**Hand-over note: robotic fry station**

I visited a maker of commercial kitchen equipment that sells to quick-service restaurants. Its customers cannot staff the fry position through the rush. They want a robotic fry station: frozen store, fryer and cup packing in one line, served by a six-axis collaborative robot arm. Expect 100 stations a year.

**Work**
- Two frozen products, 25 litres of each, held at -18 °C in a 35 °C kitchen.
- The two products never share oil. Four baskets fry at once, each with up to 1.5 kg of food.
- Oil goes from 20 to 175 °C within 15 minutes. It is filtered without anyone carrying it hot.
- Fries are up to 120 mm long. They are seasoned and packed by weight into the chain's paper cup, 80 mm across the rim and 100 mm high. At least eight packed cups are kept warm.
- The arm carries 10 kg at an ISO 9409-1-50-4-M6 tool face, so that other grippers fit.

**Site**
- The line is at most 3,500 mm long and 1,000 mm deep, not counting the arm and the supply leads. The arm may swing over the aisle, but it must work under a 2,500 mm ceiling. We know nothing of that ceiling's strength.
- The empty station weighs at most 750 kg and can be moved for floor washing.
- Supply is 208 V three-phase, with 120 V outlets nearby. The whole station draws 30.2 kW.

**People**
- Staff work beside it, so ISO 10218-2 applies.
- The fire system's recessed manual pull, with a 167 x 155 mm face, belongs on the line. It must stop the station and stand a 300 N tug.
- Parts that touch food should come out by hand for washing.

The maker has sheet-metal, welding, machining and assembly shops. Its regular suppliers cover castings, forgings, mouldings, extrusions, stampings, springs, printed parts, rubber, glass, finishing, electronics and catalogue drives.

## Design

**What the arm really has to do**

A full basket weighs about 2.4 kg, so daily work is light. The 10 kg rating sets the size of the drives. With gripper and flange the hand then carries 12.6 kg. At full stretch, with the load's centre at the tool face about 1.4 m from the shoulder, that is 12.6 x 9.81 x 1.4 = 173 N m, and I estimate 335 N m at J2 with the arm's own links. J3 sees about 166 N m.

**Where the arm stands**

Hanging it from the ceiling keeps the floor free. But from 2,500 mm the shoulder sits at about 2,323 mm. To fill a basket under the freezer's outlets, at 705 mm, the wrist must come down to 951 mm, which is 1,372 mm below that shoulder. Upper arm and forearm together give 1,275 mm. The ceiling's strength is also unknown. A rail along the front reaches everything, but it adds an axis and stands in the aisle.

So the arm stands on a bracket between fryer and freezer, with its seat at 1,405 mm. With the upper arm upright, the elbow tops out at 1,405 + 176.5 + 607 + 60.5 = 2,249 mm.

Emptying the farthest basket into the packing cabinet sets the link lengths. The wrist is then 1,185 mm out and 372 mm below the shoulder, which is 1,242 mm. Links of 607 and 668 mm reach it with 33 mm to spare. A 600 mm forearm would fall 35 mm short.

The bracket is a box: a 15 mm seat, two 4 mm side plates that are post and gusset in one, and a 3 mm soffit. J2's twist gives a shear flow of 335,000 / (2 x 206 x 46) = 17.7 N/mm, or 6 MPa in the soffit.

**Six joints from three drive sizes**

Each joint has a hollow strain wave gear with its own crossed roller bearing, a frameless 48 V motor, a spring-applied brake and two encoders. Planetary gears would bring backlash and no clear way for cables.

- J1 and J2: 280 N m rated, 459 peak, 120°/s. At 75% efficiency that needs 280 x 2.094 / 0.75 = 782 W from an 800 W motor. On a level floor J1 carries no gravity torque.
- J3: 140 rated, 204 peak, 180°/s, which needs 586 of 600 W.
- J4 to J6: 52 rated, 107 peak. J4 has the worst lever: 98 N x 0.308 m = 30 N m, plus about 4 for the gripper.

J2's brake holds 4 x 120 = 480 N m, 1.4 times the load. J3's holds 300 N m, 1.8 times.

Housings, elbow, upper arm and foot are sand-cast A356. At 100 a year a die-casting tool does not pay, and milling hollow tees from solid wastes most of the block. Bores and seats are machined. The forearm is turned from 6061 tube. Caps and skins are sintered in PA12, which needs no mould. Links meet in spigots with radial screws and one dowel, under a silicone ring.

**Four baskets and one arm**

One arm cannot hold four baskets in the oil, nor lift each on time. Each basket therefore hangs in a cradle on its own electric lift with 115 mm stroke. Lowered, it stands 80 mm deep in the oil; raised, it clears the oil by 35 mm. The ram only pushes. Cradle and basket come down by their own weight, about 33 N, so a finger underneath does not meet the motor's 200 N.

The fingers have pins that enter holes in the basket's grip, so the load does not hang on friction.

**Two vats, and oil nobody carries**

Two 304 vats keep the oils apart during frying. Each holds about 23 litres and has a 14 kW tilt-up heater: 20.7 kg x 2.2 kJ/kg K x 155 K / 14 kW = 504 s. A second wall round 10 mm of air protects lifts and wiring.

Each vat drains through a motor valve into a 32.6 litre pan on casters, and a pump returns the filtered oil. Only one valve can open at a time, and only with the pan home. The pan's nozzle plugs into a floating socket as it is pushed in.

**Frozen fries bridge**

A plain gate under a hopper jams or floods. Each lane has a ribbed 160 mm drum that meters fries into a weighing bucket, whose two doors share one motor. The bucket holds about 3.3 litres, so a 1.5 kg basket takes two drops.

Two 25 mm foam boards make each wall. At 0.025 W/m K the leak is 2.5 m² x 0.5 x 53 K = 66 W, against a 350 W cooler that must also deal with door openings. Plastic strips break the steel path at doorway and outlets.

**From heap to cup**

The receiver's mouth is 160 x 170 mm, wider than the longest fry. A turning rake breaks bridges, and a vibrating tray carries the fries under the seasoning doser into a cup on a scale. A small bought four-axis arm sets the cups in three warm lanes. Using the big arm for cups would keep it from the baskets.

**Sheet, stock and bought units**

Cabinets are mostly 1.2 mm 304, laser cut, folded and welded, with 3 mm where loads enter. This suits 100 a year and keeps mass down. Rails and legs are sawn box tube; the motors' rotor shafts and the oil nozzle are turned.

Gears, motors, brakes, encoders, gripper drive, heaters, valves, pump, lifts, refrigeration, load cells, packing arm and casters are bought.

**Wiring through the joints**

A 48 V pair and a CAN pair run from board to board through a tube in each hollow shaft. Loose PTFE-covered cores take the ±360° twist. Fryer, freezer and control box have separate mains leads. Stop buttons and fire pull share a two-channel circuit that brakes the arm and then cuts its power.

**Building and servicing it**

Platform and bracket are welded first. Freezer and fryer are each built on their own and then welded to the platform. The drives are assembled on the bench and the arm is joined from J1 outward, with the harness threaded on the way. It is lowered onto two dowels and held by four M8 screws. Spacer and packing cabinet are tied on last. Pump and contactor box come out through a rear hatch, and joint boards lie under the caps.

**Check against the brief**

- Length 3,100 mm, depth 893 mm, or about 965 mm over the leads between the modules: met. Arm height 2,293 mm, at the wrist's cap with the forearm level: met while the forearm is kept level or below in the taught moves. The control box still needs a safety-rated limit that keeps the whole arm below 2,400 mm, since an upright forearm would put the wrist at 2,856 mm.
- Mass: about 600 kg by estimate; to be weighed.
- Moving for washing: partly met. Platform and packing cabinet roll once untied, as far as the wired-in leads between them reach; the spacer stands on legs and must be lifted. It needs locking casters, whose size and place have to be worked out: its centre of mass lies about 560 mm up, and on 50 mm casters turned inward it would tip at 8°. The leads between the modules need plugs, as does the fryer's supply lead, which is wired in from the floor. That one must carry 88 A, and its type and place behind the line have to be worked out.
- 30.2 kW: met with the arm at its mean 350 W; 28 kW of it is heaters. The arm's peaks can add 0.85 kW; whether the supply allows them has to be asked of the buyer.
- Stock: met if the fries are heaped toward the back. Each hopper holds about 23 litres level with its front lip, and a 20° heap adds 6.
- -18 °C: to be tested.
- Separate oils: missed at filtering. The vats never share oil while frying, but both drain through one pan and one pump, whose residue passes from one oil to the other. Each vat needs its own pan, filter leaf, pump and hoses, and a drain that stays locked unless its own pan is home. The pans must go in by turns: side by side in the 615 mm between the front casters, pans as long and high as this one would hold about 21 litres each, and a vat holds 23.
- Four baskets: met, with two lifts at each vat. 1.5 kg portions: met in two drops, since 2 x 3.3 litres need only 0.23 kg a litre and frozen fries weigh more. The frying time with 3 kg in a 14 kW vat is to be tested.
- Heat-up: 8.4 minutes for the oil alone; to be tested.
- Filtering without carrying: met; a vat's 23 litres drain into the 32.6 litre pan and are pumped back.
- Fries and cups: sizes met, flow to be tested. Three lanes of three cups hold nine; whether the single 250 W lamp above keeps them warm is to be tested. The fourth lane is too narrow.
- 10 kg payload: met at full reach for short moves only. At full stretch J2 and J3 are over rated torque but under peak. A load held in the fingers sits up to 0.18 m further out and adds about 18 N m. That leaves J3 204 - 184 = 20 N m for acceleration, so the speed of such moves has to be worked out. With a full basket I estimate at most 220 and 87 N m, within rating. For longer work at 10 kg the controller needs a limit, not yet set, that keeps the load's centre within 0.9 m of the shoulder and 0.5 m of the elbow, measured level, since a level forearm loads J3 fully at any reach. The arm's own links take at most 335 - 173 = 162 N m at J2 and 166 - 12.6 x 9.81 x 0.79 = 68 at J3. With the load that makes 162 + 111 = 273 and 68 + 62 = 130 N m, within rating.
- Tool face: met, with four M6 on a 50 mm circle, a 31.5 mm recess and a 6 mm pin hole.
- Fire pull: met; its contacts open the stop circuit, and 300 N gives 88 MPa in its bracket of 304, which yields at about 205.
- Washing by hand: partly missed. Hoppers, drums, bucket troughs, funnel and tray come out by hand. The rake needs a key and the seasoning doser a spanner, and the bucket doors and freezer outlets are washed in place. The rake needs a spring catch inside its socket in place of the screw, the doser knurled nuts instead of lock nuts, and doors, outlet flaps and outlet linings must be redesigned to lift out.
- ISO 10218-2: missed as drawn, and to be tested once changed. The arm has no hard stops, so J1's -125° to 30° rests on the safety controller, which the standard allows if that limit is safety-rated. But nothing keeps people from a hot basket on the move. An area scanner must halt the arm before anyone comes within reach of one, at a cost in output that is still to be measured. The packing arm moves over the lanes where staff take cups: its speed and force there have to be worked out, or a guard added.
- Volume: the processes suit 100 a year; not costed.

Two more compromises remain. The control box gives 1,200 W, so not all joints have full torque and speed at once. The basket's path to the freezer outlets is tight: its clearances have to be worked out before release, then proved on the first station.

The model below does not yet have a set of filter parts for each vat, a rake and a doser that come out without tools, doors and outlets that lift out, the area scanner, the limits on the arm's height and loaded reach, the spacer's casters, or plugs on the supply lead and on the leads between the modules, and I will not release it without them.

design.py (build123d, millimetres) builds the pieces and their assembly, and ends with product, the parts list, where each made piece names the folder of its shop programs. Its other words: bodies: what moves as one, the first standing still; joins: how the copies of a body hold; joints: a tree, each at 0 in the pose drawn; stops: copies that meet at the end of a range; loops: pins that close a linkage; couples: gears, screws, belts and cables; cables: drawn only; order: each copy with the way it comes from, and how far; show: about six seconds of the product at work; carries: the load of its use; yearly: how many are made in a year; spec: the ratings, loads, sizes and flows of such a product; drives: what moves each axis; tools: tool points with their payload; tolerances: datums, sizes and fits that matter, by piece. Part 1 of 7:

FILE: design.py
"""Robotic fry station: a six-axis cobot on a wheeled platform with fryer and freezer dispenser, a spacer and a packing cabinet."""

import functools
import math
from types import SimpleNamespace as Sizes

from build123d import *


# ---------------------------------------------------------------- sizes of the arm
BASE_X, BASE_Y, SEAT_Z = 2240, 90, 1405
SHOULDER_UP, SHOULDER_OUT = 176.5, 193
UPPER_ARM, FOREARM = 607, 668
ELBOW_OUT, WRIST_STEP, TOOL_OUT = 127, 125, 111.4
POSE = Sizes(j1=1.5, j2=41.5, j3=128.5, j4=0, j5=0, j6=-10)
J1_ZONE = (-125, 30)  # J1's travel in this station, set in the control box: the controller's holder stands at -137 and the freezer at 40. A free-standing arm turns +-360

PITCH = {3: 0.5, 4: 0.7, 5: 0.8, 6: 1, 8: 1.25, 10: 1.5}
CLEAR = {3: 3.4, 4: 4.5, 5: 5.5, 6: 6.6, 8: 9, 10: 11}
HEAD = {3: (5.5, 2.5), 4: (7, 3), 5: (8.5, 4), 6: (10, 5), 8: (13, 6)}  # ISO 4762 head and key
SINK, SET_SCREW = 2.24, 6  # ISO 10642 head, in diameters; length of the set screws
FIT, RUN, LEAD = 0.04, 0.2, 0.5  # play of a pilot or bond, gap inside a bought unit, lead-in chamfer
SPIGOT_FIT = 0.08  # play of a spigot in its neck, and of a motor case in its housing
SEAM, BAND, STRETCH = 0.5, 2, 1.1  # gap between two links; a seam ring's thickness, and how far its bore is under size on each side

# A neck takes a spigot; one radial dowel clocks it, radial screws hold it, and the seam ring hides them
NECK_L = Sizes(name="Large", d=150, bore=136, width=10.5, depth=12, screw=4, long=12, count=12, edge=5)
NECK_M = Sizes(name="Medium", d=116, bore=102, width=10.5, depth=12, screw=4, long=12, count=8, edge=5)
NECK_S = Sizes(name="Small", d=98, bore=86, width=8.5, depth=10, screw=3, long=10, count=8, edge=4)
NECK_F = Sizes(name="Forearm", d=86, bore=74, width=9.5, depth=26, screw=3, long=10, count=12, edge=5)

# Three sizes of joint. z runs from the housing's mouth to its cap, x along its branch. All that lies inside
LARGE = Sizes(name="Large", neck=NECK_L, length=194, belly=156, top=134, square=2.6, dish=96, edge=6, cut=152, wall=4.5,
              gear=32, ratio=120, gear_d=142, gear_l=44, ring_l=27, ring_pcd=132, spline_d=110, spline_pcd=100, cup_d=82, bolt=5, bolt_l=45, flange_bolt_l=16,
              case_d=120, stator_d=104, gap_d=62, stack=28, turns=7, case_screw=4, case_screw_l=20,
              shaft=40, shaft_bore=30, bearing="6808", bearing_d=52, brake_d=96, brake_l=20, board_d=88, seal=(35, 42, 4), phases=4.2, preload=340)
MEDIUM = Sizes(name="Medium", neck=NECK_M, length=170, belly=121, top=106, square=2.6, dish=78, edge=5, cut=132, wall=4,
               gear=25, ratio=100, gear_d=110, gear_l=37, ring_l=20, ring_pcd=102, spline_d=85, spline_pcd=77, cup_d=64, bolt=4, bolt_l=35, flange_bolt_l=14,
               case_d=92, stator_d=76, gap_d=46, stack=26, turns=6, case_screw=3, case_screw_l=20,
               shaft=30, shaft_bore=22, bearing="6806", bearing_d=42, brake_d=78, brake_l=16, board_d=88, seal=(25, 32, 4), phases=4.2, preload=210)
SMALL = Sizes(name="Small", neck=NECK_S, length=158, belly=105, top=98, square=2, dish=0, edge=5, cut=114, wall=4,
              gear=20, ratio=100, gear_d=90, gear_l=34, ring_l=17, ring_pcd=84, spline_d=70, spline_pcd=62, cup_d=52, bolt=3, bolt_l=30, flange_bolt_l=12,
              case_d=75, stator_d=60, gap_d=36, stack=22, turns=5, case_screw=3, case_screw_l=20,
              shaft=20, shaft_bore=14, bearing="6804", bearing_d=32, brake_d=60, brake_l=14, board_d=74, seal=(17, 23, 3), phases=3, preload=140)
RING_BOLTS, SPLINE_BOLTS = 12, 16  # hollow hat type gears, sizes 20, 25 and 32
SLANT, CAP_WALL, CAP_LIP, DISH_DEPTH, PLATE = 24, 2.5, 4, 3, 1
GASKET, GASKET_FREE = 1.4, 2  # a cap's sponge gasket is squeezed 30%
WEB_Z, GEAR_Z, CASE_FLANGE, BEARING_W, LIP, SHIELD, BRAKE_FLANGE = -2, 5, 7, 7, 2, 8, 5
WASHER_FREE, WASHER_FITTED = 5, LIP + SHIELD - BEARING_W  # the rotor's wave washer, between its rear bearing and the brake
CAM_Z, CAM_W, FLAT = 13, 14, 0.8  # wave generator; depth of the shaft's flats
NOSE_Z, SEAL_Z = 7.5, 12  # the rotor shaft's nose ends here, inside a lip seal whose face is flush with a collar on the output flange
POST_PCD, POST_SHORT, POST_LONG, READER, BOARD, BOARD_HOLE, CONTROL_D = 54, 6, 10, 2, 1.6, 13, 74
POST_THREAD = {POST_SHORT: 5, POST_LONG: 7}
for size in (LARGE, MEDIUM, SMALL):
    size.case_z = GEAR_Z + size.gear_l
    size.seat_z = size.case_z + CASE_FLANGE
    size.ledge_z = size.seat_z + 2.5 * size.bolt
    size.stator_z = size.case_z + LIP + BEARING_W + 1 + size.turns
    size.shield_z = size.stator_z + size.stack + size.turns + 1 + LIP
    size.case_pcd = (size.case_d + size.stator_d) / 2
    size.lead_z = size.shield_z - 5.5
    size.brake_z = size.shield_z + SHIELD
    size.post_z = size.brake_z + size.brake_l
    size.reader_z = size.post_z + POST_SHORT
    size.control_z = size.reader_z + READER + POST_LONG
    size.power_z = size.control_z + BOARD + POST_LONG
    size.boss_z = size.power_z + BOARD + POST_LONG
    size.tube_d = size.shaft_bore - 2
    size.stub = size.shaft - 1
    size.ring_z = size.reader_z + READER + 1
    size.face_z = size.length - (DISH_DEPTH + PLATE if size.dish else 0.6)
LEAD_HOLE, LEAD_NOTCH, LEAD_TURN = 4.5, 10, 90  # the motor's leads leave the case here, and pass the housing's ledge
OUTPUT_RING, POWER_HOLE = 5, (2.5, -0.5)  # height of the output's encoder ring; the power board's hole lies toward the harness's bend

# Housings: height of the branch, how far it stands out, its blend into the barrel
J1_HOUSING = Sizes(size=LARGE, at=84, neck=NECK_L, out=98.5, blend=7, spigot=False)
J2_HOUSING = Sizes(size=LARGE, at=SHOULDER_OUT - J1_HOUSING.out - SEAM, neck=NECK_L, out=104, blend=9, spigot=False)
J3_HOUSING = Sizes(size=MEDIUM, at=66, neck=NECK_M, out=83, blend=6, spigot=False)
J4_HOUSING = Sizes(size=SMALL, at=57, neck=NECK_F, out=61, blend=5, spigot=True, collar=94)
WRIST_HOUSING = Sizes(size=SMALL, at=J4_HOUSING.at, neck=NECK_S, out=WRIST_STEP - J4_HOUSING.at - SEAM, blend=5, spigot=False)
# The proximity skin: two half shells and a ribbed cover on each wrist joint. hood: z and diameter; step: x and z of the band's edge; saddle: x, width and fullness
SKIN = Sizes(tape=0.1, band=111, hood=((60, 108.5), (110, 107.5), (150, 103)), step=((-60, 72), (-26, 72, 10), (-6, 92, 10), (22, 92, 10), (42, 118, 10), (60, 118)),
             saddle=((17, 111, 3), (42, 107, 2.25)), collar=105, gap=2.5, lip=2.5, face=3, edge=5, rim=90, ribs=36, rib=(1.6, 3.6), relief=1.2, field=(22, 43), keypad=39)
ELBOW = Sizes(rows=((0, 116, 2), (40, 118, 2.05), (80, 114, 2.25), (120, 102, 2.7)), at=ELBOW_OUT - J3_HOUSING.at - SEAM, neck=NECK_F, out=72, blend=8,
              spigot=True, wall=4.5, edge=8, dish=76, seam=(108, 106.5, 2.5))
SPIGOT_WALL = 8
UPPER_ARM_WAIST = ((200, 130), (320, 112), (430, 107))  # distance from J2, diameter
UPPER_ARM_WALL, FOREARM_WAIST, FOREARM_BORE = 4.5, 79, 72
FOOT_H = SHOULDER_UP - J1_HOUSING.at - SEAM
FOOT = Sizes(sole=13, width=186, square=2.7, waist=(46, 160, 2.25), room=(138, 3.6), pcd=170, pocket=85.5, dowel=87, pad=(44, 50), pad_x=-97, socket_z=28, socket=20)
TOOL = Sizes(length=TOOL_OUT - WRIST_HOUSING.at - SEAM, d=90, room=76, floor=36, board_d=74, socket_z=24, bridge=20, bridge_t=1.5,
             boss=63, boss_h=6, recess=31.5, pcd=50, pin=6)  # ISO 9409-1-50-4-M6
GRIPPER = Sizes(adapter_d=78, floor=8, adapter=24, spigot=70, d=75, length=90, stroke=10, finger=10, finger_w=28, heel=22, ahead=30, drop=48, pins=9, pinion=10)
TOOL_LEAD = Sizes(d=6, plug=11, knee=19, boot=40, rise=34, lean=-25, bow=(-28, 101, 20), gland=16)  # the gripper's lead leaves an angled plug and stands out in a bow
GRIP = Sizes(width=60, deep=50, t=2, side=22, tab=(17, 25), front=34, rear=41, ear=12, window=(14, 26), hole=6.2, flare=7.8)

# Sockets on the boards: x, y, turn; and their bodies with the plug in: length, reach behind and ahead of the pins, height
SOCKETS = Sizes(bus_in=(32.5, 0, 90), bus_out=(23.5, -10, 180), motor=(-6, 30, 0), link=(-5, -29, 0), brake=(-27, -15.5, 120),
                encoder=(28.5, 0, -90), service=(-18, 21, 40), tool_in=(32.5, 0, 90), tool_out=(-6, 24, 0))
BUS_PLUG, SIGNAL_PLUG = (12.6, 2.5, 18.5, 10.8), (18, 1.4, 8.2, 5.5)  # side entry: Micro-Fit 43045-0600, JST S8B-PH
TOOL_PLUG, BRAKE_PLUG, LINK_PLUG = (18, 2.2, 2.2, 8), (6, 2.2, 2.2, 8), (20, 2, 2, POST_LONG)  # top entry
MOTOR_PLUG = (12, 5.3, 22)  # MR30, mated
MOTOR_PIN, MOTOR_PITCH, SOCKET_DEEP = 1.9, 3.5, 10.4

# ---------------------------------------------------------------- sizes of the station; x runs from each module's left side
SHEET, STOUT, BACK = 1.2, 3, 800
PILOT, TAPPING = 3.2, 4.2  # pilot hole and size of the sheet metal screws
PLATFORM = Sizes(x=(-6, 1798), depth=850, top=188, under=165, rail=50, rails=(90, 520, 760), casters=(105, 923, 1688), pad=110, pad_t=10, gap=(552, 589), gap_deep=55,
                 beam=(40, 60, 3), beams=(838, 1045, 1765))  # beams under the post's and the freezer's sides
CASTER_L = Sizes(name="Platform", wheel=125, wide=50, high=PLATFORM.under - PLATFORM.pad_t, plate=100, t=4, holes=74, bolt=8, bolt_l=12, trail=38, swivel=-70, grams=(750, 600))
CASTER_M = Sizes(name="Cabinet", wheel=90, wide=32, high=117, plate=100, t=4, holes=74, bolt=8, bolt_l=12, trail=30, swivel=0, grams=(600, 260))
CASTER_S = Sizes(name="Dolly", wheel=40, wide=18, high=56, plate=48, t=2, holes=36, bolt=4, bolt_l=10, trail=14, swivel=-90, grams=(60, 28))
DOOR, CATCH = Sizes(pivot=11, thick=22, bush=10, flange=4, gap=8, pull=66), (44, 14, 24)
# Stop hinges: how far the door opens, and half the angle of the stop lug. Their pins are plumb, so a door stays open where it is left
HINGE, FREEZER_HINGE = Sizes(name="Hinge", swing=110, lug=20), Sizes(name="Freezer hinge", swing=120, lug=45)
FRYER = Sizes(x=1302, width=784, front=-25, body=27, fascia=(660, 702, 866), recess=10, ledge=130, rim=905, deck=885, wall=670, top=1147, door=(388, 456),
              vats=(198.5, 585.5), vat=(357, 450), vat_y=425, vat_floor=650, sump=(70, 610), drain=110, inlet=(16, 40), keypad=(298, 116),
              pipe=33.7, valve=(470, 560), ball=44, check=60, socket=20, pump=(150, 640), box=(620, 600), entry_z=228, level=765)
JACKET = Sizes(out=11, t=0.8)
# A heater's y and z run from the corner between the deck and its rear wall. Its tips swing 5 clear of the cradles' posts and 43 clear of the vat's front wall
HEATER = Sizes(apart=180, window=(104, 72), window_z=75, deep=46, pivot=(10, 82), drum=36, pin=12, neck=58, neck_y=(-48, -26), neck_z=(41, 63),
               bar=300, low=-225, tip=-310, loops=6, ribbon=(8, 20), ring=50, ring_z=64, wire=5, tilt=70, rail=2, gland=(26, 20), lead=14,
               signal_gland=(12, 14), signal_lead=6)
LIFT = Sizes(y=165, apart=173, top=1014, stroke=115, rod=22, rod_l=280, case_l=330, ram=(12, 170), cradle=STOUT, pins=19, pin_z=14, raised=(True, False, False, True))
CRADLE = Sizes(width=112, y=(-30, 67), high=25, floor=42, apron=(70, 34, 36), post=20, low=-204)
BASKET = Sizes(y=(75, 405), width=160, z=(-202, -62), taper=12, mesh=13, rim=4, clear=560)
HANDLE = Sizes(wire=5, pitch=9, wires=4, bend=10, bar=(8, 128), loop=21, loop_d=8, loop_z=16, leg=38, round=18)
TIP, TIP_AXIS = Sizes(rise=324, angle=130, clear=1000), Pos(1234, LIFT.y, 1165)  # how a basket is emptied
FILTER = Sizes(x=434, width=416, y=(30, 660), floor=22, top=148.5, lip=18, dolly=(440, -32, 724), dolly_t=4, guide=140, outlet=-110, switch_gap=3)  # 32.6 litres: one vat's oil stands 33 under the lid
# The pan's nozzle has two O-rings in the filter leaf and two in the socket; along it, 0 is the outside of the pan's back. The socket floats by 4 each way
NOZZLE = Sizes(z=100, d=16, bore=10, seat=16.2, ends=(-44, 33), rings=(-38, -32, 21, 27), groove=(13, 2.7), latch=-18, latch_groove=(13.6, 7), collar=(24, 4), valve=14)
COUPLING = Sizes(thread=22, pitch=1.5, flare=31, neck=24, flange=56, hole=44, mouth=-42, nose=-35, shoulder=-24, play=0.3, relief=(19.6, 2.7),
                 body=(28, 17), nut=36, stem=14, way=38, bracket=(104, 34))
BRACKET = Sizes(post=(610, BACK), wall=4, width=210, front=-10, seat_t=15, nose=(155, 1350), root=1205)
CONTROLLER = Sizes(x=(2177, 2355), y=(270, 640), z=(1595, 2005), box=(160, 360, 402), t=2)
FREEZER = Sizes(x=2355, width=710, face=70, front=130, pedestal=600, back=844, under=735, roof=1710, top=2005, foam=25, bulkhead=670, sill=825,
                door=(710, 910), handle=(97, 1252), handle_size=(100, 304), lanes=(205, 505), outlet=(124, 364), panel_z=1789, sensor_z=610, lines=(335, 375, 295), lines_z=1620,
                drain=(255, 1592), sleeve=(705, 832), band=(726, 734), bush=26, post=30, tie=(30, 200), condensate=(200, 695))
HOPPER = Sizes(half=140, y=(230, 590), top=1560, lip=1420, mouth=955, rod=20, flap=0.8, flap_bend=5, rod_x=100, rod_z=1385, drum=(-25, 1085), drum_d=160, ribs=20, hexagon=17, tail=16, flat=1.5, cover=196, cover_pcd=182)
SCALE = Sizes(shaft_x=58, shaft_z=850, shaft=10, flat=1, rod=16, rod_x=76, rod_z=895, width=190, top=945, bar=(15, 40), block_y=715, block_t=20, cell_z=935, access=10, crank=20, crank_t=12, swing=75)
FLAP = Sizes(t=0.8, pivot=-72, rod=6, length=320, weight=20, weight_l=305, arm=30, lug=2, pad=8)  # under each outlet
COOLER = Sizes(width=500, y=(335, 595), high=75, flange=25)
BREAKER = Sizes(t=6, deep=20, gap=12, notch=10)  # plastic strips between the liner and the front skin
HINGE_BACKING = 4
TRAY = Sizes(x=(8, 728), y=(60, 598), wing=365, lip=235, ledge=12, rack=(640, 470, 60), step=(-221, -2), step_y=(8, 300), step_z=318)
SPACER = Sizes(x=1036, width=258, leg=30, legs=875, top=907, skirt=157, pull=(167, 155), pull_z=786, pull_deep=52, pocket=(150, 56))
TIE = Sizes(x=(970, 1358), z=(238, 780), wide=50, flange=20, t=2, pitch=40, plate=(100, 60))  # two channels join the modules at the back; x is the line's
WING = Sizes(x=(-26, 74), y=(220, 605), z=(978, 1036, 1052), stay=(30, 40), tilt=4.5, tray=(-250, 28), rim=18)  # the drip chute on the spacer's tray
PACK = Sizes(width=1026, front=10, skirt=110, floor=130, doors=568, apron=605, counter=840, upper=160, tower=620, shelf=(1360, 1420), top=1995, stile=35,
             door=(405, 422), top_door=(472, 559), cabinet=544, bay=430, recess=370, lamp_bay=745, valance=1057, well=(20, 420), well_y=(25, 366), well_z=(770, 828),
             hopper=(276, 424), hopper_at=(886, 407), hopper_z=960, lamp=(887, 1236), lamp_size=(208, 192), bay_lamp=(215, 260), stalk=(718, 340), pan=(928, 295),
             arm=(160, 580), inlet=(950, 1000), opening=((60, 720), (844, 1340)))
LANES = Sizes(first=46, pitch=100, count=4, along=(14, 305), high=62, flange=25, lip=9)
FUNNEL = Sizes(rim=10, mouth=(160, 170), mouth_z=815)  # the mouth is wider both ways than the longest fry, 120
# A star rake turns in the mouth. At rest it holds the heap back; turning, it breaks bridges and lets the fries down a few at a time
RAKE = Sizes(z=858, r=68, arms=3, arm=10, hub=26, stars=5, pitch=28, shaft=12, flat=1.5, socket=(22, 30), seat=22, motor=(56, 70, 80), offset=20, hole=26)
# Under it an open vibrating tray carries them in one layer past the seasoning doser into a cup on a scale
FEEDER = Sizes(x=830, deck=560, deck_w=150, stand=65, drive=(160, 100, 114), bar=(60, 210, 8), studs=184, tray=(657, 975), widths=(66, 200), high=70,
               taper=140, spout=(85, 68, 43), slope=50, scale=(90, 90, 12), platter=(60, 19), doser=(675, 415), catch=(530, 325, 40))
AUGER = Sizes(d=12, core=5, z=(-10, 70), pitch=10, top=118)
SEPARATOR = Sizes(pcd=93, d=17, core=10, z=(-394, -380))  # two of them let one cup drop at each turn
CUP = Sizes(d=(55, 80), high=100, wall=0.5, seat=78, gap=74, fill_x=582, store=(450, 545), tube=110, drop_y=330, hatch=((424, 700), (374, 482)))
SCARA = Sizes(column=90, high=435, out=135, link=160, fork=110, nose=-45, knee=33, levels=(16, 54, 98, 150), widths=(84, 96, 104), wrist=(446, 428), lift=(-12, 263))
SCREEN_AT = Pos(703, 108, 1752) * Rot(0, 0, 25) * Rot(90, 0, 0)
# The monitor arm: a turret on a round base, a slanted riser with its link, a knuckle, and an arm that comes forward to the screen's tilting head
STALK = Sizes(base=(112, 14), post=(36, 44), pivot=72, heading=129, slope=43, riser=225, wide=40, tongue=20, neck=34, boss=36, behind=62,
              swivel=(-23.6, 27.6), swing=(-20.3, 78.2), tilt=(-30, 30))
WIRE_HOLE = 20
LEAD_GLAND, MAINS_GLAND = (16, 8), (50, 35)  # thread and cable: the freezer's 3 x 1.5 mm2 and the leads between the modules, and the fryer's 5 x 25 mm2 for 88 A
STUD, DOUBLER, LOCK_RING = 20, 6, 5  # length of the M5 clinch studs; thickness of a backing plate, and of a gland's nut
EARTH = Sizes(d=8, flange=(20, 3), palm=2, reach=30, barrel=10)  # an earth stud and its lug
PRESS_NUT = Sizes(hole=7, shank=2.8, body=6)
PROXIMITY = Sizes(d=18, length=60)  # IEC 60947-5-2, M18 x 1
HEM = Sizes(angle=170, leg=9)


# ---------------------------------------------------------------- features that many pieces share
CUT = Mode.SUBTRACT
UP = (Align.CENTER, Align.CENTER, Align.MIN)
DOWN = (Align.CENTER, Align.CENTER, Align.MAX)
FLIP = Rot(180, 0, 0)
BRANCH = Location(Plane((0, 0, 0), x_dir=(0, 0, 1), z_dir=(1, 0, 0)))
FACING = {"+x": Rot(0, 90, 0), "-x": Rot(0, -90, 0), "+y": Rot(-90, 0, 0), "-y": Rot(90, 0, 0), "+z": Rot(0, 0, 0), "-z": FLIP}


def at(x, y, z, facing="+z"):
    """A place on a face, with its z pointing out of that face."""
    return Pos(x, y, z) * FACING[facing]


def circle_of(count, pcd, z, facing="+z", start=0):
    return [Rot(0, 0, start + 360 * k / count) * at(pcd / 2, 0, z, facing) for k in range(count)]


def half_section(*corners):
    """The sketch of a turned piece from (diameter, z) corners; a third number chamfers that corner."""
    spots, points = [Vector(c[0] / 2, 0, c[1]) for c in corners], []
    for k, (corner, spot) in enumerate(zip(corners, spots)):
        neighbours = (spots[k - 1], spots[(k + 1) % len(spots)])
        points += [spot + (n - spot).normalized() * corner[2] for n in neighbours] if len(corner) > 2 else [spot]
    return Face(Wire.make_polygon(points))


def disc(d, z0, z1, bore=0, place=Location(), mode=Mode.ADD):
    """A round boss, ring or bore along the z of its place."""
    shape = Solid.make_cylinder(d / 2, z1 - z0, Plane.XY.offset(z0))
    if bore:
        shape = shape.cut(Solid.make_cylinder(bore / 2, z1 - z0, Plane.XY.offset(z0)))
    add(shape.moved(place), mode=mode)


def block(x, y, z, r=0, axis=Axis.Z, place=Location(), mode=Mode.ADD):
    """A pad or pocket between limits (or centred, for one size), with its corners along axis rounded."""
    (x0, x1), (y0, y1), (z0, z1) = (sorted(v) if isinstance(v, tuple) else (-v / 2, v / 2) for v in (x, y, z))
    shape = Solid.make_box(x1 - x0, y1 - y0, z1 - z0, Plane((x0, y0, z0)))
    if r:
        shape = shape.fillet(r, shape.edges().filter_by(axis))
    add(shape.moved(place), mode=mode)


def drilled(places, d, depth, over=0):
    with Locations(*[p * Pos(0, 0, over) for p in places]):
        Cylinder(d / 2, depth + over, align=DOWN, mode=CUT)


def pointed(places, d, depth):
    """Blind holes that end in the drill's point."""
    tool = Solid.revolve(half_section((0, 0), (d, 0), (d, -depth), (0, -depth - 0.3 * d)), 360, Axis.Z)
    add([tool.moved(p) for p in places], mode=CUT)


def tapped(places, d, depth):
    """Blind threads, with the tap drill's hole three pitches deeper."""
    drilled(places, d - PITCH[d], depth + 3 * PITCH[d])
    drilled(places, d, depth)


def countersunk(places, d, depth):
    head = SINK * d
    tool = Solid.revolve(half_section((0, 0.05), (head + 0.1, 0.05), (CLEAR[d], (CLEAR[d] - head) / 2), (CLEAR[d], -depth), (0, -depth)), 360, Axis.Z)
    add([tool.moved(p) for p in places], mode=CUT)


def squircle(width, n):
    """A circle (n = 2) that fills out toward a rounded square as n grows."""
    r = width / 2
    handle = r * (8 * 2 ** (-1 / n) - 4) / 3
    quarter = Edge.make_bezier((r, 0), (r, handle), (handle, r), (0, r))
    return Face(Wire([quarter.rotate(Axis.Z, a) for a in (180, 270, 0, 90)]))


def sections(rows, wall=0):
    return [squircle(width - 2 * wall, n).moved(Pos(0, 0, z)) for z, width, n in rows]


def dish_sections(width, top):
    return sections([(top - DISH_DEPTH, width - 9, 3), (top + 1, width + 3, 3)])


# ---------------------------------------------------------------- standard parts
def make_cap_screw(d, length):
    head, key = HEAD[d]
    with BuildPart() as screw:
        disc(head, 0, d)
        disc(d, -length, 0)
        with BuildSketch(Plane.XY.offset(d)):
            RegularPolygon(key / 2, 6, major_radius=False)
        extrude(amount=-d / 2, mode=CUT)
    return screw.part


def make_sunk_screw(d, length):
    with BuildPart() as screw:
        revolve(half_section((0, 0), (SINK * d, 0), (d, (1 - SINK) * d / 2), (d, -length), (0, -length)), Axis.Z)
        with BuildSketch():
            RegularPolygon(0.32 * d, 6, major_radius=False)
        extrude(amount=-0.4 * d, mode=CUT)
    return screw.part


def make_button_screw(d, length):
    head, high = 1.9 * d, 0.55 * d  # ISO 7380
    with BuildPart() as screw:
        with BuildSketch(Plane.XZ):
            with BuildLine():
                Polyline((d / 2, high), (0, high), (0, -length), (d / 2, -length), (d / 2, 0), (head / 2, 0), (head / 2, high / 6))
                RadiusArc((d / 2, high), (head / 2, high / 6), 1.2 * d)
            make_face()
        revolve(axis=Axis.Z)
        with BuildSketch(Plane.XY.offset(high)):
            RegularPolygon(0.32 * d, 6, major_radius=False)
        extrude(amount=-0.35 * d, mode=CUT)
    return screw.part


def make_dowel(d, length):
    with BuildPart() as pin:
        revolve(half_section((0, 0), (d, 0, 0.6), (d, length, 0.6), (0, length)), Axis.Z)
    return pin.part


def make_grooved_pin(length):
    """Its three ridges, 6.25 across before it is driven in, are drawn as one low swell"""
    with BuildPart() as pin:
        revolve(half_section((0, 0), (6.08, 0, 0.4), (6.08, 5), (6, 5.5), (6, length, 0.6), (0, length)), Axis.Z)
    return pin.part


def make_standoff(length):
    """Hexagon spacer, M3 stud below and M3 thread above."""
    with BuildPart() as post:
        with BuildSketch():
            RegularPolygon(2.5, 6, major_radius=False)
        extrude(amount=length)
        disc(3, -6, 0)
        disc(3, length - POST_THREAD[length], length, mode=CUT)
    return post.part


def make_plug(sizes):
    """A keyed socket with its plug in."""
    long, behind, ahead, high = sizes
    with BuildPart() as plug:
        block(long, (-behind, min(ahead, SOCKET_DEEP)), (0, high))
        block(long - 2.6, (-behind, ahead), (0, high))
        block(long / 4, (ahead - 1, ahead), (high / 2, high), mode=CUT)
    return plug.part


def make_motor_plug(s):
    """Its short tail is soldered through the power board, so that the plug hangs beside the boards, clear of the cap."""
    (wide, thick, long), edge, tail = MOTOR_PLUG, s.board_d / 2 + RUN - SOCKETS.motor[1], 2 * MOTOR_PITCH + 3
    with BuildPart() as plug:
        profile("x", [(-1.5, 0), (-1.5, 7, 5), (edge + 4, 7, 5), (edge + 4, 0), (edge + 1, 0), (edge + 1, 4, 2), (1.5, 4, 2), (1.5, 0)], (-tail / 2, tail / 2))
        block(wide, (edge, edge + thick), (-long, 0))
    return plug.part


def make_harness_grommet(cord):
    """Grips the harness in the control board, so that its twist stays in the cable tube and off the contacts."""
    with BuildPart() as grommet:
        revolve(half_section((cord, -1.2), (BOARD_HOLE - 1, -1.2), (BOARD_HOLE + 1.2, 0), (BOARD_HOLE, 0), (BOARD_HOLE, BOARD), (BOARD_HOLE + 3, BOARD),
                             (BOARD_HOLE + 3, BOARD + 1.5), (cord, BOARD + 1.5)), Axis.Z)
    return grommet.part


# ---------------------------------------------------------------- sheet metal features
def spot(axis, point, along):
    """A point of an outline drawn across axis: (y, z), (x, z) or (x, y)."""
    values = list(point)[:2]
    values.insert("xyz".index(axis), along)
    return Vector(*values)


def profile(axis, points, span, mode=Mode.ADD):
    """A closed outline, extruded along axis; a third number rounds that corner."""
    face = Face(Wire.make_polygon([spot(axis, p, span[0]) for p in points]))
    for p in points:
        if len(p) > 2:
            face = face.fillet_2d(p[2], [face.vertices().sort_by_distance(spot(axis, p, span[0]))[0]])
    extrude(face, amount=span[1] - span[0], dir=spot(axis, (0, 0), 1), mode=mode)


def folded(axis, line, span, t=None, bend=1):
    """Sheet bent along an open line, which is the outside of its first bend. bend is the inside radius, in thicknesses."""
    t = t or SHEET
    points = [Vector(*p) for p in line]
    ways = [(b - a).normalized() for a, b in zip(points, points[1:])]
    turns = [math.copysign(1, a.cross(b).Z) for a, b in zip(ways, ways[1:])]
    inward = [Vector(-w.Y, w.X) * turns[0] for w in ways]
    near, far = [], []
    for k, p in enumerate(points):
        a, b = inward[max(k - 1, 0)], inward[min(k, len(ways) - 1)]
        q = p + (a + b) * (t / (1 + a.dot(b)))
        radii = (((bend + 1) * t,), (bend * t,))[::int(turns[k - 1] * turns[0])] if 0 < k < len(ways) else ((), ())
        near.append((p.X, p.Y, *radii[0]))
        far.append((q.X, q.Y, *radii[1]))
    profile(axis, near + far[::-1], span)


def hemmed(line, side):
    """The line of a sheet whose last edge is turned back on itself; the line is the inside of that bend."""
    end = Vector(*line[-1])
    onward, beyond = (end - Vector(*line[-2])).normalized(), SHEET * math.tan(math.radians(HEM.angle / 2))
    apex = end + onward * (beyond - 2 * SHEET)
    tip = apex + onward.rotate(Axis.Z, side * HEM.angle) * (beyond + HEM.leg)
    return [*line[:-1], (apex.X, apex.Y), (tip.X, tip.Y)]


def pan(axis, u, v, face, rim, t=None):
    """A panel across axis between the limits u and v, with all four edges folded from face to rim and its corners relieved."""
    t = t or SHEET
    first, second = (a for a in "xyz" if a != axis)
    for across, limits, along, span in ((first, u, second, v), (second, v, first, u)):
        line = [(limits[0], rim), (limits[0], face), (limits[1], face), (limits[1], rim)]
        folded(along, [p[::1 if across < axis else -1] for p in line], (span[0] + 2.5 * t, span[1] - 2.5 * t), t)


# ---------------------------------------------------------------- arm: hole patterns
def neck_screws(neck, d=None):
    """Radial screws of a neck whose end is at z = 0 and whose link lies below."""
    return circle_of(neck.count, d or neck.d - 2 * BAND, -neck.edge, "+x", 180 / neck.count)


def neck_dowel(neck, d=None):
    """It lets the links meet in one way only, which is the joint's zero."""
    return circle_of(1, d or neck.d - 2 * BAND, -neck.edge, "+x")


def ring_bolts(s, z):
    return circle_of(RING_BOLTS, s.ring_pcd, z, "-z", 180 / RING_BOLTS)


def spline_bolts(s, z):
    return circle_of(SPLINE_BOLTS, s.spline_pcd, z, "-z")


def case_screws(s, z):
    return circle_of(3, s.case_pcd, z)


def posts(z):
    return circle_of(3, POST_PCD, z, start=60)


def lead_notch(s):
    return circle_of(1, s.case_d, 0, start=LEAD_TURN)[0]


def branch_d(h):
    return getattr(h, "collar", h.neck.d)


def branch_end(h):
    return Pos(h.out, 0, h.at) * BRANCH


def foot_bolts(z):
    return circle_of(4, FOOT.pcd, z, start=45)


def foot_dowels(facing):
    return circle_of(2, 2 * FOOT.dowel, 0, facing, 90)


def tool_bolts(z, facing):
    return circle_of(4, TOOL.pcd, z, facing, 45)


def slant(s, lift=0):
    """The plane on which a cap meets its housing."""
    return Plane(Pos(0, 0, s.cut) * Rot(0, -SLANT, 0)).offset(lift)


def barrel_rows(s):
    shoulder = s.belly - 0.3 * (s.belly - s.top)
    return ((0, s.neck.d, 2), (0.25 * s.length, s.belly - 1, 2), (0.5 * s.length, s.belly, 2),
            (0.75 * s.length, shoulder, (4 + s.square) / 3), (s.length, s.top, s.square))


def cut_neck(neck, end):
    """Seat of the seam ring, H7 bore with its lead-in, and the holes for screws and dowel."""
    disc(neck.d + 8, -neck.width, 1, bore=neck.d - 2 * BAND, place=end, mode=CUT)
    bore = half_section((0, 0), (neck.bore + 2 * LEAD, 0), (neck.bore, -LEAD), (neck.bore, -neck.depth), (0, -neck.depth))
    add(Solid.revolve(bore, 360, Axis.Z).moved(end), mode=CUT)
    countersunk([end * p for p in neck_screws(neck)], neck.screw, (neck.d - neck.bore) / 2)
    drilled([end * p for p in neck_dowel(neck)], neck.screw, (neck.d - neck.bore) / 2, over=0.5)


def passage(h):
    """Cored bore of a branch."""
    return h.neck.bore - (2 * SPIGOT_WALL if h.spigot else 4)


# ---------------------------------------------------------------- arm: castings and covers
def tee(rows, h, out):
    """A barrel with a round branch blended into its side."""
    with BuildPart() as skin:
        loft(sections(rows))
        with BuildSketch(Plane(Pos(0, 0, h.at) * BRANCH)):
            Circle(branch_d(h) / 2)
        extrude(amount=out)
        fillet(skin.edges(Select.NEW), h.blend)
    return skin.part


def add_spigot(h):
    """The forearm is bonded over this spigot, and its screws go into it."""
    d, end = h.neck.bore - SPIGOT_FIT, branch_end(h)
    add(Solid.revolve(half_section((passage(h), 0), (d, 0), (d, h.neck.depth - 1, LEAD), (passage(h), h.neck.depth - 1)), 360, Axis.Z).moved(end))
    drilled([end * FLIP * p for p in neck_screws(h.neck, d) + neck_dowel(h.neck, d)], h.neck.screw, SPIGOT_WALL + 1, over=0.5)


def housing_room(h, out):
    """The cored room behind the gear's seat, and the way for the harness through the branch."""
    s = h.size
    with BuildPart() as room:
        loft(sections(barrel_rows(s), s.wall))
        split(bisect_by=Plane.XY.offset(s.ledge_z))
        with BuildPart():
            disc(passage(h), 0, out, place=Pos(0, 0, h.at) * BRANCH)
            disc(s.gear_d + 9, 0, s.ledge_z, mode=CUT)
    return room.part


def make_housing(h):
    s = h.size
    with BuildPart() as housing:
        add(tee(barrel_rows(s), h, h.out))
        split(bisect_by=slant(s), keep=Keep.BOTTOM)
        add(housing_room(h, h.out + 1), mode=CUT)
        revolve(half_section((0, 0), (s.gear_d + 2 * LEAD, 0), (s.gear_d, LEAD), (s.gear_d, s.seat_z), (s.case_d + 2, s.seat_z),
                             (s.case_d + 2, s.ledge_z + 1), (0, s.ledge_z + 1)), Axis.Z, mode=CUT)  # H7 seat of gear and motor
        drilled(ring_bolts(s, s.seat_z), s.bolt, s.ledge_z - s.seat_z + 1)
        disc(LEAD_NOTCH, s.seat_z, s.ledge_z + 1, place=lead_notch(s), mode=CUT)
        if h.spigot:
            add_spigot(h)
        else:
            cut_neck(h.neck, branch_end(h))
    return housing.part


def make_cap(s):
    rows, face = barrel_rows(s), s.face_z
    with BuildPart() as cap:
        loft(sections(rows))
        fillet(cap.edges().group_by(Axis.Z)[-1], s.edge)
        split(bisect_by=slant(s, GASKET))
        with BuildPart():  # pilot lip
            loft(sections(rows, s.wall + 0.8))
            split(bisect_by=slant(s, -CAP_LIP))
            split(bisect_by=slant(s, GASKET + 1), keep=Keep.BOTTOM)
        for wall, start in ((s.wall + 2.8, -CAP_LIP - 1), (CAP_WALL, GASKET + CAP_WALL)):
            with BuildPart(mode=CUT):
                loft(sections(rows, wall))
                split(bisect_by=slant(s, start))
                split(bisect_by=Plane.XY.offset(face - CAP_WALL), keep=Keep.BOTTOM)
        block((0, s.belly), 16, (-CAP_LIP - 1, GASKET), place=slant(s).location, mode=CUT)  # the harness passes the lip
        with Locations(*posts(s.boss_z)):
            Cylinder(4.6, face - 1 - s.boss_z, align=UP)
        if s.dish:
            loft(dish_sections(s.dish, s.length), mode=CUT)
            extrude(squircle(s.dish - 10, 3).moved(Pos(0, 0, face)), amount=DISH_DEPTH, mode=CUT)
        else:  # a seat for the keypad and a way for its tail; the skin's cover hides them where there is none
            disc(38.4, s.length - PLATE, s.length, mode=CUT)
            disc(12, face - CAP_WALL, s.length, mode=CUT)
        drilled(posts(s.length), 6, s.length - s.boss_z - 4)
        drilled(posts(s.length), CLEAR[3], s.length - s.boss_z)
    return cap.part


def make_cap_plate(s):
    """Hides the cap's screws in the floor of its dish."""
    with BuildPart() as plate:
        extrude(squircle(s.dish - 10.6, 3), amount=PLATE)
    return plate.part


def make_cap_gasket(s):
    with BuildPart() as shell:
        loft(sections(barrel_rows(s), 0.3))
        loft(sections(barrel_rows(s), s.wall), mode=CUT)
        split(bisect_by=slant(s))
    rim = shell.faces().filter_by(slant(s))[0]
    with BuildPart() as gasket:
        extrude(slant(s).to_local_coords(rim), amount=GASKET_FREE, dir=(0, 0, 1))
    return gasket.part


def make_seam_ring(neck):
    with BuildPart() as ring:
        disc(neck.d, -neck.width, 0, bore=neck.d - 2 * (BAND + STRETCH))
    return ring.part


@functools.cache
def skin_shell(forearm):
    """The skin round one wrist joint: a hood over the cap, a band that stands a step higher, and a saddle that rises from the band into the branch's collar."""
    k, h = SKIN, J4_HOUSING if forearm else WRIST_HOUSING
    branch, end, top = Pos(0, 0, h.at) * BRANCH, h.out + (k.lip if forearm else -k.gap), k.hood[-1][0]
    with BuildPart() as shell:
        revolve(half_section((0, 0), (k.band, 0, 1), (k.band, top), (0, top)), Axis.Z)
        profile("y", [(k.step[0][0], -1), *k.step, (k.step[-1][0], -1)], (-k.band, k.band), Mode.INTERSECT)
        with BuildSketch(Plane.XZ):
            with BuildLine():
                hood = ThreePointArc(*[(d / 2, z) for z, d in k.hood])
                Polyline(hood @ 0, (0, k.hood[0][0]), (0, top), hood @ 1)
            make_face()
        revolve(axis=Axis.Z)
        loft([face.moved(branch) for face in sections([*k.saddle, (end, k.collar, 2)])])
        rows = [(z, width + 2 * k.tape, n) for z, width, n in barrel_rows(h.size)]
        add(tee(rows, Sizes(at=h.at, neck=h.neck, collar=branch_d(h) + 2 * k.tape, blend=h.blend), h.out + SEAM), mode=CUT)
        if forearm:
            disc(h.neck.d + 1, h.out, end + 1, place=branch, mode=CUT)
    return shell.part


def make_skin(forearm, left):
    with BuildPart() as half:
        add(skin_shell(forearm))
        split(bisect_by=Plane.XZ.offset(RUN / 2))
        if left:
            mirror(about=Plane.XZ, mode=Mode.REPLACE)
    return half.part


def make_skin_cover(keypad=False):
    """Closes the skin's end and hides the cap's screws. Inside its rim lies a ring of radial ribs."""
    k, s, (low, wide) = SKIN, SMALL, SKIN.hood[-1]
    top, start = s.length + k.face, k.field[0] + 9 * keypad
    with BuildPart() as cover:
        revolve(half_section((0, low + RUN), (wide, low + RUN), (wide - 1, top), (0, top)), Axis.Z)
        fillet(cover.edges().group_by(Axis.Z)[-1], k.edge)
        with BuildPart(mode=CUT) as room:
            disc(s.top + 1.8, low, s.length)
            fillet(room.edges().group_by(Axis.Z)[-1], s.edge - 1)
        disc(k.rim, top - LEAD, top, mode=CUT)
        with BuildSketch(Plane.XY.offset(top)):
            with PolarLocations(0, k.ribs, start_angle=5):
                Polygon((start, -k.rib[0] / 2), (k.field[1], -k.rib[1] / 2), (k.field[1], k.rib[1] / 2), (start, k.rib[0] / 2), align=None)
        extrude(amount=-LEAD - k.relief, mode=CUT)
        if keypad:
            disc(k.keypad, s.length, top, mode=CUT)
            for slot in circle_of(4, k.keypad + 14, top, start=45):
                block(2.4, 7, (-k.face, 0), r=1, place=slot, mode=CUT)
        else:
            disc(20, top - LEAD, top, bore=12)
    return cover.part


def make_wrist_keypad():
    with BuildPart() as pad:
        revolve(half_section((0, 0), (38, 0), (38, 2.5, 1), (0, 2.5)), Axis.Z)
        with Locations(*circle_of(4, 25, 2.5), Pos(0, 0, 2.5)):
            Cylinder(3.5, 0.6, align=UP)
    return pad.part


def make_skin_sensor():
    """Electrode foil and circuit of the proximity skin, stuck inside a wrist cap"""
    with BuildPart() as sensor:
        disc(SMALL.top - 16, -0.6, 0, bore=12)
        block((9, 21), 18, (-2.5, 0))
        drilled(posts(0), 11, 1)
    return sensor.part


def foot_skin():
    """The flared foot with its four bolt pockets and the pad of its socket."""
    top = FOOT_H - NECK_L.width
    with BuildPart() as foot:
        loft(sections([(0, FOOT.width + 1, FOOT.square), (FOOT.sole - 1, FOOT.width, FOOT.square)]))
        loft(sections([(FOOT.sole - 1, FOOT.width, FOOT.square), FOOT.waist, (top, NECK_L.d, 2)]))
        with BuildSketch(mode=Mode.PRIVATE) as pocket:
            Polygon((FOOT.pocket - 14, 0), (FOOT.pocket + 36, -48), (FOOT.pocket + 36, 48), align=None)
            fillet(pocket.vertices().sort_by(Axis.X)[0], 13)
        for turn in circle_of(4, 0, FOOT.sole, start=45):
            extrude(pocket.sketch.moved(turn), amount=FOOT_H, dir=Plane(turn * Rot(0, -1.5, 0)).z_dir, mode=CUT)
        with BuildSketch(Plane.YZ.offset(FOOT.pad_x)) as pad:
            Trapezoid(*FOOT.pad, 87, align=(Align.CENTER, Align.MIN))
            fillet(pad.vertices().group_by(Axis.Y)[-1], 12)
        extrude(amount=25)
    return foot.part


def foot_room():
    with BuildPart() as room:
        loft([face.rotate(Axis.Z, 45) for face in sections([(0, *FOOT.room), (FOOT_H - NECK_L.depth, NECK_L.bore - 4, 2)])])
        profile("x", [(-16, 0), (16, 0), (16, FOOT.pad[1] - 7, 12), (-16, FOOT.pad[1] - 7, 12)], (FOOT.pad_x + 12, -40))  # behind the socket
    return room.part


def make_foot():
    with BuildPart() as foot:
        add(foot_skin())
        disc(NECK_L.d - 2 * BAND, FOOT_H - NECK_L.width, FOOT_H)
        add(foot_room(), mode=CUT)
        cut_neck(NECK_L, Pos(0, 0, FOOT_H))
        drilled(foot_bolts(FOOT.sole), CLEAR[8], FOOT.sole)
        pointed(foot_dowels("-z"), 6.1, 8)
        drilled([at(FOOT.pad_x, 0, FOOT.socket_z, "-x")], FOOT.socket, 13)  # M20 x 1.5 for the socket
    return foot.part


def make_round_socket(thread, long, d, high):
    """A screw-in circular socket with its plug on."""
    with BuildPart() as socket:
        disc(thread, -long, 0)
        with BuildSketch():
            RegularPolygon(d / 2 + 0.5, 6, major_radius=False)
        extrude(amount=3)
        revolve(half_section((0, 3), (d, 3), (d, 0.6 * high), (0.7 * d, high), (0, high)), Axis.Z)
    return socket.part


def elbow_skin(out):
    with BuildPart() as skin:
        add(tee(ELBOW.rows, ELBOW, out))
        fillet(skin.edges().group_by(Axis.Z)[-1], ELBOW.edge)
        with BuildPart(mode=CUT):  # the end cover is cast on, with a groove for its seam
            z, width, n = ELBOW.seam
            disc(2 * width, z - 2, z + 2)
            loft(sections([(z - 2, width + 4, n), (z, width - 2, n), (z + 2, width + 4, n)]), ruled=True, mode=CUT)
    return skin.part


def elbow_room(out):
    top = ELBOW.rows[-1][0] - DISH_DEPTH - ELBOW.wall
    with BuildPart() as room:
        loft(sections(ELBOW.rows, ELBOW.wall))
        split(bisect_by=Plane.XY.offset(NECK_M.depth + 4))
        split(bisect_by=Plane.XY.offset(top), keep=Keep.BOTTOM)
        disc(NECK_M.bore - 4, 0, top / 2)
        disc(passage(ELBOW), 0, out, place=Pos(0, 0, ELBOW.at) * BRANCH)
    return room.part


def make_elbow():
    with BuildPart() as elbow:
        add(elbow_skin(ELBOW.out))
        loft(dish_sections(ELBOW.dish, ELBOW.rows[-1][0]), mode=CUT)
        add(elbow_room(ELBOW.out + 1), mode=CUT)
        cut_neck(NECK_M, FLIP)
        add_spigot(ELBOW)
    return elbow.part


def upper_arm_body(wall=0):
    """The waisted outside between the two seams, or the room inside it; z is the distance from J2."""
    inset = 2 * wall
    rows = [(J2_HOUSING.out + inset, NECK_L.d - inset / 4), *UPPER_ARM_WAIST, (UPPER_ARM - J3_HOUSING.out - inset, NECK_M.d - inset / 4)]
    points = [(d / 2 - wall, z) for z, d in rows]
    with BuildPart() as body:
        with BuildSketch(Plane.XZ):
            with BuildLine():
                Spline(points)
                Polyline(points[0], (0, rows[0][0]), (0, rows[-1][0]), points[-1])
            make_face()
        revolve(axis=Axis.Z)
    return body.part

UPPER_ARM_ENDS = ((NECK_L, Pos(0, 0, J2_HOUSING.out)), (NECK_M, Pos(0, 0, UPPER_ARM - J3_HOUSING.out) * Rot(0, 180, 0)))


def make_upper_arm():
    with BuildPart() as arm:
        add(upper_arm_body())
        add(upper_arm_body(UPPER_ARM_WALL), mode=CUT)
        for neck, end in UPPER_ARM_ENDS:  # spigots
            d = neck.bore - SPIGOT_FIT
            revolve(half_section((0, 0), (d, 0), (d, 1 - neck.depth, LEAD), (0, 1 - neck.depth)).moved(end), Axis.Z)
            disc(neck.bore - 2 * SPIGOT_WALL, -neck.depth, 20, place=end, mode=CUT)
            drilled([end * p for p in neck_screws(neck, d) + neck_dowel(neck, d)], neck.screw, SPIGOT_WALL + 1, over=0.5)
    return arm.part


FOREARM_TUBE = FOREARM - ELBOW.out - J4_HOUSING.out
FOREARM_ENDS = (FLIP, Pos(0, 0, FOREARM_TUBE))


def make_forearm():
    r, bore, ring = NECK_F.d / 2, FOREARM_BORE / 2, NECK_F.width
    with BuildPart() as arm:
        with BuildSketch(Plane.XZ):
            with BuildLine():
                ThreePointArc((r, ring), (FOREARM_WAIST / 2, FOREARM_TUBE / 2), (r, FOREARM_TUBE - ring))
                Polyline((r, ring), (r, 0), (bore, 0), (bore, FOREARM_TUBE), (r, FOREARM_TUBE), (r, FOREARM_TUBE - ring))
            make_face()
        revolve(axis=Axis.Z)
        for end in FOREARM_ENDS:
            cut_neck(NECK_F, end)
    return arm.part


# ---------------------------------------------------------------- arm: the drive inside each joint
def make_output_flange(s):
    d, low, rim = s.neck.bore - SPIGOT_FIT, -SEAM - s.neck.depth, s.spline_pcd + HEAD[s.bolt][0] + 2.5
    nose, seat, wide = s.seal
    collar = [(seat + 6, GEAR_Z + LIP), (seat + 6, SEAL_Z, LEAD), (seat, SEAL_Z, LEAD), (seat, SEAL_Z - wide), (nose + 3, SEAL_Z - wide), (nose + 3, NOSE_Z - 1)]
    with BuildPart() as flange:
        revolve(half_section((rim, low), (d, low, LEAD), (d, GEAR_Z, LEAD), (s.cup_d - FIT, GEAR_Z), (s.cup_d - FIT, GEAR_Z + LIP, LEAD),
                             *collar, (s.tube_d, NOSE_Z - 1, LEAD), (s.tube_d, WEB_Z + 1.5), (s.tube_d - 3, WEB_Z + 1.5), (s.tube_d - 3, WEB_Z, LEAD), (rim, WEB_Z)), Axis.Z)
        drilled(spline_bolts(s, WEB_Z), CLEAR[s.bolt], GEAR_Z - WEB_Z)
        drilled([Pos(0, 0, -SEAM) * p for p in neck_screws(s.neck, d) + neck_dowel(s.neck, d)], s.neck.screw, (d - rim) / 2 + 1, over=0.5)
    return flange.part


def make_rotor_seal(s):
    """Keeps the gear's grease out of the gap between rotor shaft and cable tube, and so off brake and encoders. Its lip faces the grease."""
    nose, seat, wide = s.seal
    low, d = SEAL_Z - wide, seat + 0.2
    with BuildPart() as seal:
        revolve(half_section((nose + 1, low), (d, low, 0.3), (d, SEAL_Z), (seat - 2, SEAL_Z), (seat - 2, low + 1), (nose + 2.4, low + 1),
                             (nose + 1.4, SEAL_Z - 0.2), (nose - 0.5, SEAL_Z - 0.8)), Axis.Z)
    return seal.part


def make_cable_tube(s):
    """Turns with the output: it carries the output's encoder ring and keeps the harness off the rotor."""
    low, top, d = WEB_Z + 1.5, s.ring_z + OUTPUT_RING, s.tube_d
    with BuildPart() as tube:
        revolve(half_section((d - 3, low), (d - FIT, low, LEAD), (d - FIT, low + 8), (d, low + 9), (d, top - 6), (d - FIT, top - 5), (d - FIT, top, LEAD), (d - 3, top)), Axis.Z)
    return tube.part


def race(s, gap):
    """The V of the crossed rollers between the gear's two rings."""
    z, d = s.case_z - s.ring_l / 2 - 2, s.spline_d + gap
    return [(d, z - 3), (d + 6, z), (d, z + 3)]


def make_flexspline(s):
    """Hat-shaped flexspline with the outer ring of the crossed roller bearing."""
    front, cup = s.case_z - s.ring_l, s.cup_d - RUN
    with BuildPart() as gear:
        revolve(half_section((s.gear_d - FIT, s.case_z, LEAD), (s.gear_d - FIT, front), (s.spline_d + RUN, front), *race(s, RUN), (s.spline_d + RUN, s.case_z - 2),
                             (cup, s.case_z - 2), (cup, CAM_Z - 2), (cup - 2, CAM_Z - 2), (cup - 2, s.case_z - 1), (s.spline_d, s.case_z - 1), (s.spline_d, s.case_z)), Axis.Z)
        drilled(ring_bolts(s, front), CLEAR[s.bolt], s.ring_l)
    return gear.part


def make_circular_spline(s):
    """Circular spline with the inner ring of the crossed roller bearing: the joint's output."""
    with BuildPart() as gear:
        revolve(half_section((s.cup_d, GEAR_Z), (s.spline_d, GEAR_Z), *race(s, 0), (s.spline_d, s.case_z - 3), (s.cup_d, s.case_z - 3)), Axis.Z)
        drilled(spline_bolts(s, GEAR_Z), s.bolt, 2.5 * s.bolt)
    return gear.part


def flatted_bore(s, z0, z1):
    with BuildSketch(Plane.XY.offset(z0)) as bore:
        Circle((s.stub + FIT) / 2)
        split(bisect_by=Plane.YZ.offset((s.stub + FIT) / 2 - FLAT), keep=Keep.BOTTOM)
    extrude(bore.sketch, amount=z1 - z0, mode=CUT)


def make_wave_generator(s):
    with BuildPart() as cam:
        disc(s.cup_d - 2 - 2 * RUN, CAM_Z, CAM_Z + CAM_W)
        disc(s.cup_d - 7, CAM_Z, CAM_Z + 2, bore=s.cup_d - 16, mode=CUT)  # its thin ball bearing
        flatted_bore(s, CAM_Z, CAM_Z + CAM_W)
    return cam.part


def make_motor_case(s):
    floor = s.case_z + LIP + BEARING_W
    with BuildPart() as case:
        revolve(half_section((s.bearing_d - 3, s.case_z), (s.gear_d - SPIGOT_FIT, s.case_z, LEAD), (s.gear_d - SPIGOT_FIT, s.seat_z, 1), (s.case_d, s.seat_z), (s.case_d, s.shield_z, LEAD),
                             (s.stator_d, s.shield_z, LEAD), (s.stator_d, s.stator_z), (s.stator_d - 3, s.stator_z), (s.stator_d - 3, floor),
                             (s.bearing_d, floor, LEAD), (s.bearing_d, s.case_z + LIP), (s.bearing_d - 3, s.case_z + LIP)), Axis.Z)
        drilled(ring_bolts(s, s.case_z), CLEAR[s.bolt], CASE_FLANGE)
        tapped(case_screws(s, s.shield_z), s.case_screw, 9)
        drilled(circle_of(1, s.case_d, s.lead_z, "+x", LEAD_TURN), LEAD_HOLE, 10, over=1)
    return case.part


def make_end_shield(s):
    with BuildPart() as shield:
        revolve(half_section((s.bearing_d, s.shield_z - LIP, LEAD), (s.stator_d - FIT, s.shield_z - LIP, LEAD), (s.stator_d - FIT, s.shield_z), (s.case_d, s.shield_z),
                             (s.case_d, s.brake_z, LEAD), (s.bearing_d, s.brake_z, LEAD)), Axis.Z)
        drilled(case_screws(s, s.brake_z), CLEAR[s.case_screw], SHIELD)
    return shield.part


def shaft_flats(s):
    """From and to, for the wave generator and for the brake's hub."""
    return (CAM_Z, CAM_Z + CAM_W), (s.brake_z + 1, s.reader_z - 1)


def bearing_shoulders(s):
    return s.case_z + LIP + BEARING_W, s.shield_z - LIP


def make_rotor_shaft(s, stock=0):
    """Its nose is hardened under the seal's lip. Nose and bearing seats are turned larger by stock, and ground in one holding"""
    (front, cam), (hub, rear) = shaft_flats(s)
    (first, second), nose, seat = bearing_shoulders(s), s.seal[0] + stock, s.shaft + stock
    with BuildPart() as shaft:
        revolve(half_section((s.shaft_bore, NOSE_Z), (nose, NOSE_Z, LEAD + stock / 2), (nose, front),
                             (s.stub, front, LEAD), (s.stub, cam), (seat, cam + 1 + stock), (seat, first), (s.shaft + 3, first),
                             (s.shaft + 3, s.stator_z - 3), (s.shaft + 7, s.stator_z - 3), (s.shaft + 7, s.stator_z), (s.shaft + 3, s.stator_z), (s.shaft + 3, second, 0.3),
                             (seat, second), (seat, hub - 1 - stock), (s.stub, hub), (s.stub, rear, LEAD), (s.shaft_bore, rear)), Axis.Z)
        for span in shaft_flats(s):
            block((s.stub / 2 - FLAT, s.shaft), s.shaft, span, mode=CUT)
    return shaft.part


def make_stator(s):
    z0, z1, d = s.stator_z, s.stator_z + s.stack, s.stator_d - FIT
    with BuildPart() as stator:
        revolve(half_section((s.gap_d, z0), (d, z0, LEAD), (d, z1), (s.gap_d, z1)), Axis.Z)
        revolve(half_section((s.gap_d + 3, z0 - s.turns, 1.5), (d - 6, z0 - s.turns, 1.5), (d - 6, z1 + s.turns, 1.5), (s.gap_d + 3, z1 + s.turns, 1.5)), Axis.Z)  # end turns
    return stator.part


def make_magnet_rotor(s):
    bore, top = s.shaft + 3 + FIT, s.stator_z + s.stack
    with BuildPart() as rotor:
        revolve(half_section((bore, s.stator_z, LEAD), (s.gap_d - 1, s.stator_z), (s.gap_d - 1, top), (bore, top)), Axis.Z)
    return rotor.part


def make_bearing_ring(s, outer):
    land, seat, middle = s.shaft + 0.32 * (s.bearing_d - s.shaft) + 0.4 * outer, s.bearing_d if outer else s.shaft, BEARING_W / 2
    with BuildPart() as ring:
        revolve(half_section((seat, 0), (land, 0), (land, middle - 0.4), (land + 1, middle), (land, middle + 0.4), (land, BEARING_W), (seat, BEARING_W)), Axis.Z)
    return ring.part


def make_wave_washer(s):
    """Preloads the rotor's bearings, and keeps the rotor on the front one against the wave generator's thrust; drawn at its fitted height."""
    with BuildPart() as washer:
        disc(s.bearing_d - 1, 0, WASHER_FITTED, bore=s.bearing_d - 5)
    return washer.part


def make_brake(s):
    with BuildPart() as brake:
        disc(s.case_d, s.brake_z, s.brake_z + BRAKE_FLANGE)
        disc(s.brake_d, s.brake_z, s.post_z)
        disc(s.shaft + 8, s.brake_z, s.post_z, mode=CUT)
        disc(s.brake_d - 8, s.brake_z + 2, s.brake_z + 5, mode=CUT)
        drilled(case_screws(s, s.brake_z + BRAKE_FLANGE), CLEAR[s.case_screw], BRAKE_FLANGE)
        drilled(posts(s.post_z), 3, 7.5)
    return brake.part


def make_brake_disc(s):
    with BuildPart() as rotor:
        disc(s.shaft + 6, s.brake_z + 1, s.post_z - 2)
        disc(s.brake_d - 10, s.brake_z + 2.3, s.brake_z + 4.7)
        flatted_bore(s, s.brake_z, s.post_z)
    return rotor.part


def make_rotor_ring(s):
    with BuildPart() as ring:
        disc(s.shaft + 6, 0, 4, bore=s.stub + FIT)
    return ring.part


def ring_screw(d):
    return circle_of(1, d, OUTPUT_RING / 2, "+x", 135)


def make_output_ring(s):
    """Held by a set screw, so that flange and tube draw out when the gear is changed."""
    with BuildPart() as ring:
        disc(s.shaft + 6, 0, OUTPUT_RING, bore=s.tube_d)
        drilled(ring_screw(s.shaft + 6), 3, 10)
    return ring.part


def make_steady_ring(s):
    """A plain bearing in the reader, 1 under the output's ring: it steadies the tube's end and centres the reader on it."""
    bore, d = s.tube_d + FIT, s.tube_d + 2
    with BuildPart() as ring:
        revolve(half_section((bore, 0, 0.3), (d, 0, 0.3), (d, READER), (d + 3, READER), (d + 3, READER + 0.6), (bore, READER + 0.6)), Axis.Z)
    return ring.part


def make_encoder_reader(s):
    """Reads the rotor's ring below and the output's ring above."""
    with BuildPart() as reader:
        disc(POST_PCD + 10, 0, READER, bore=s.tube_d + 2)
        block((POST_PCD / 2 - 2, POST_PCD / 2 + 4), 12, (READER, READER + 4))
        drilled(posts(READER), CLEAR[3], READER)
    return reader.part


def make_board(d, power=False, bus=()):
    x, y, _ = SOCKETS.motor
    with BuildPart() as board:
        disc(d, 0, BOARD)
        drilled([Pos(*(POWER_HOLE if power else (0, 0)), BOARD)], BOARD_HOLE, BOARD)
        drilled(posts(BOARD), 3.2, BOARD)
        if power:
            drilled([Pos(x + k * MOTOR_PITCH, y, BOARD) for k in (-1, 0, 1)], MOTOR_PIN, BOARD)
        for u, v, turn in (SOCKETS.bus_in, SOCKETS.bus_out) if power else bus:  # the bus sockets' pegs
            drilled([Pos(u, v, BOARD) * Rot(0, 0, turn) * Pos(0, 5.8, 0)], 3, BOARD)
    return board.part


# ---------------------------------------------------------------- tool flange and gripper
TOOL_SOCKET = at(0, TOOL.d / 2, -TOOL.socket_z, "+y")
ADAPTER_SCREW_Z = GRIPPER.adapter - 4.5


def make_tool_flange():
    """Its neck is at z = 0, the tool's face below."""
    face, ring = -TOOL.length, -NECK_S.width
    with BuildPart() as flange:
        revolve(half_section((TOOL.room, 0), (NECK_S.d, 0), (NECK_S.d, ring - 3), (TOOL.d, ring - 7), (TOOL.d, face + TOOL.boss_h, 2),
                             (TOOL.boss, face + TOOL.boss_h), (TOOL.boss, face, LEAD), (TOOL.recess, face, LEAD), (TOOL.recess, face + TOOL.boss_h),
                             (0, face + TOOL.boss_h), (0, -TOOL.floor), (TOOL.room, -TOOL.floor)), Axis.Z)  # ISO 9409-1-50-4-M6
        cut_neck(NECK_S, Location())
        tapped(tool_bolts(face, "-z"), 6, 11)
        pointed(circle_of(1, TOOL.pcd, face, "-z"), TOOL.pin, 8)
        tapped(posts(-TOOL.floor), 3, 7.5)
        drilled([TOOL_SOCKET], 8, 11, over=1)
    return flange.part


TOOL_BOOT = Pos(0, 0, TOOL_LEAD.knee) * Rot(TOOL_LEAD.lean, TOOL_LEAD.rise, 0)


def make_tool_socket():
    """M8 socket, with the lead's angled plug and its long boot."""
    k = TOOL_LEAD
    with BuildPart() as socket:
        disc(8, -8, 0)
        hexagon(k.plug, 0, 3)
        disc(k.plug - 1, 3, k.knee)
        with Locations(TOOL_BOOT):
            Sphere(k.plug / 2)
            Cone(k.plug / 2 - 0.8, k.d / 2 + 0.8, k.boot, align=UP)
    return socket.part


def make_harness_bridge():
    """Holds a cord grip on J6's axis, so that the harness's last bend and its contacts turn with the hand"""
    with BuildPart() as bridge:
        with BuildSketch() as outline:
            Circle(BOARD_HOLE / 2 + 4)
            with PolarLocations(POST_PCD / 4, 3, start_angle=60):
                SlotCenterToCenter(POST_PCD / 2, 8)
            Circle(BOARD_HOLE / 2, mode=CUT)
        extrude(outline.sketch, amount=TOOL.bridge_t)
        drilled(posts(TOOL.bridge_t), CLEAR[3], TOOL.bridge_t)
    return bridge.part


def adapter_screws(d):
    return circle_of(4, d, ADAPTER_SCREW_Z, "+x", 45)
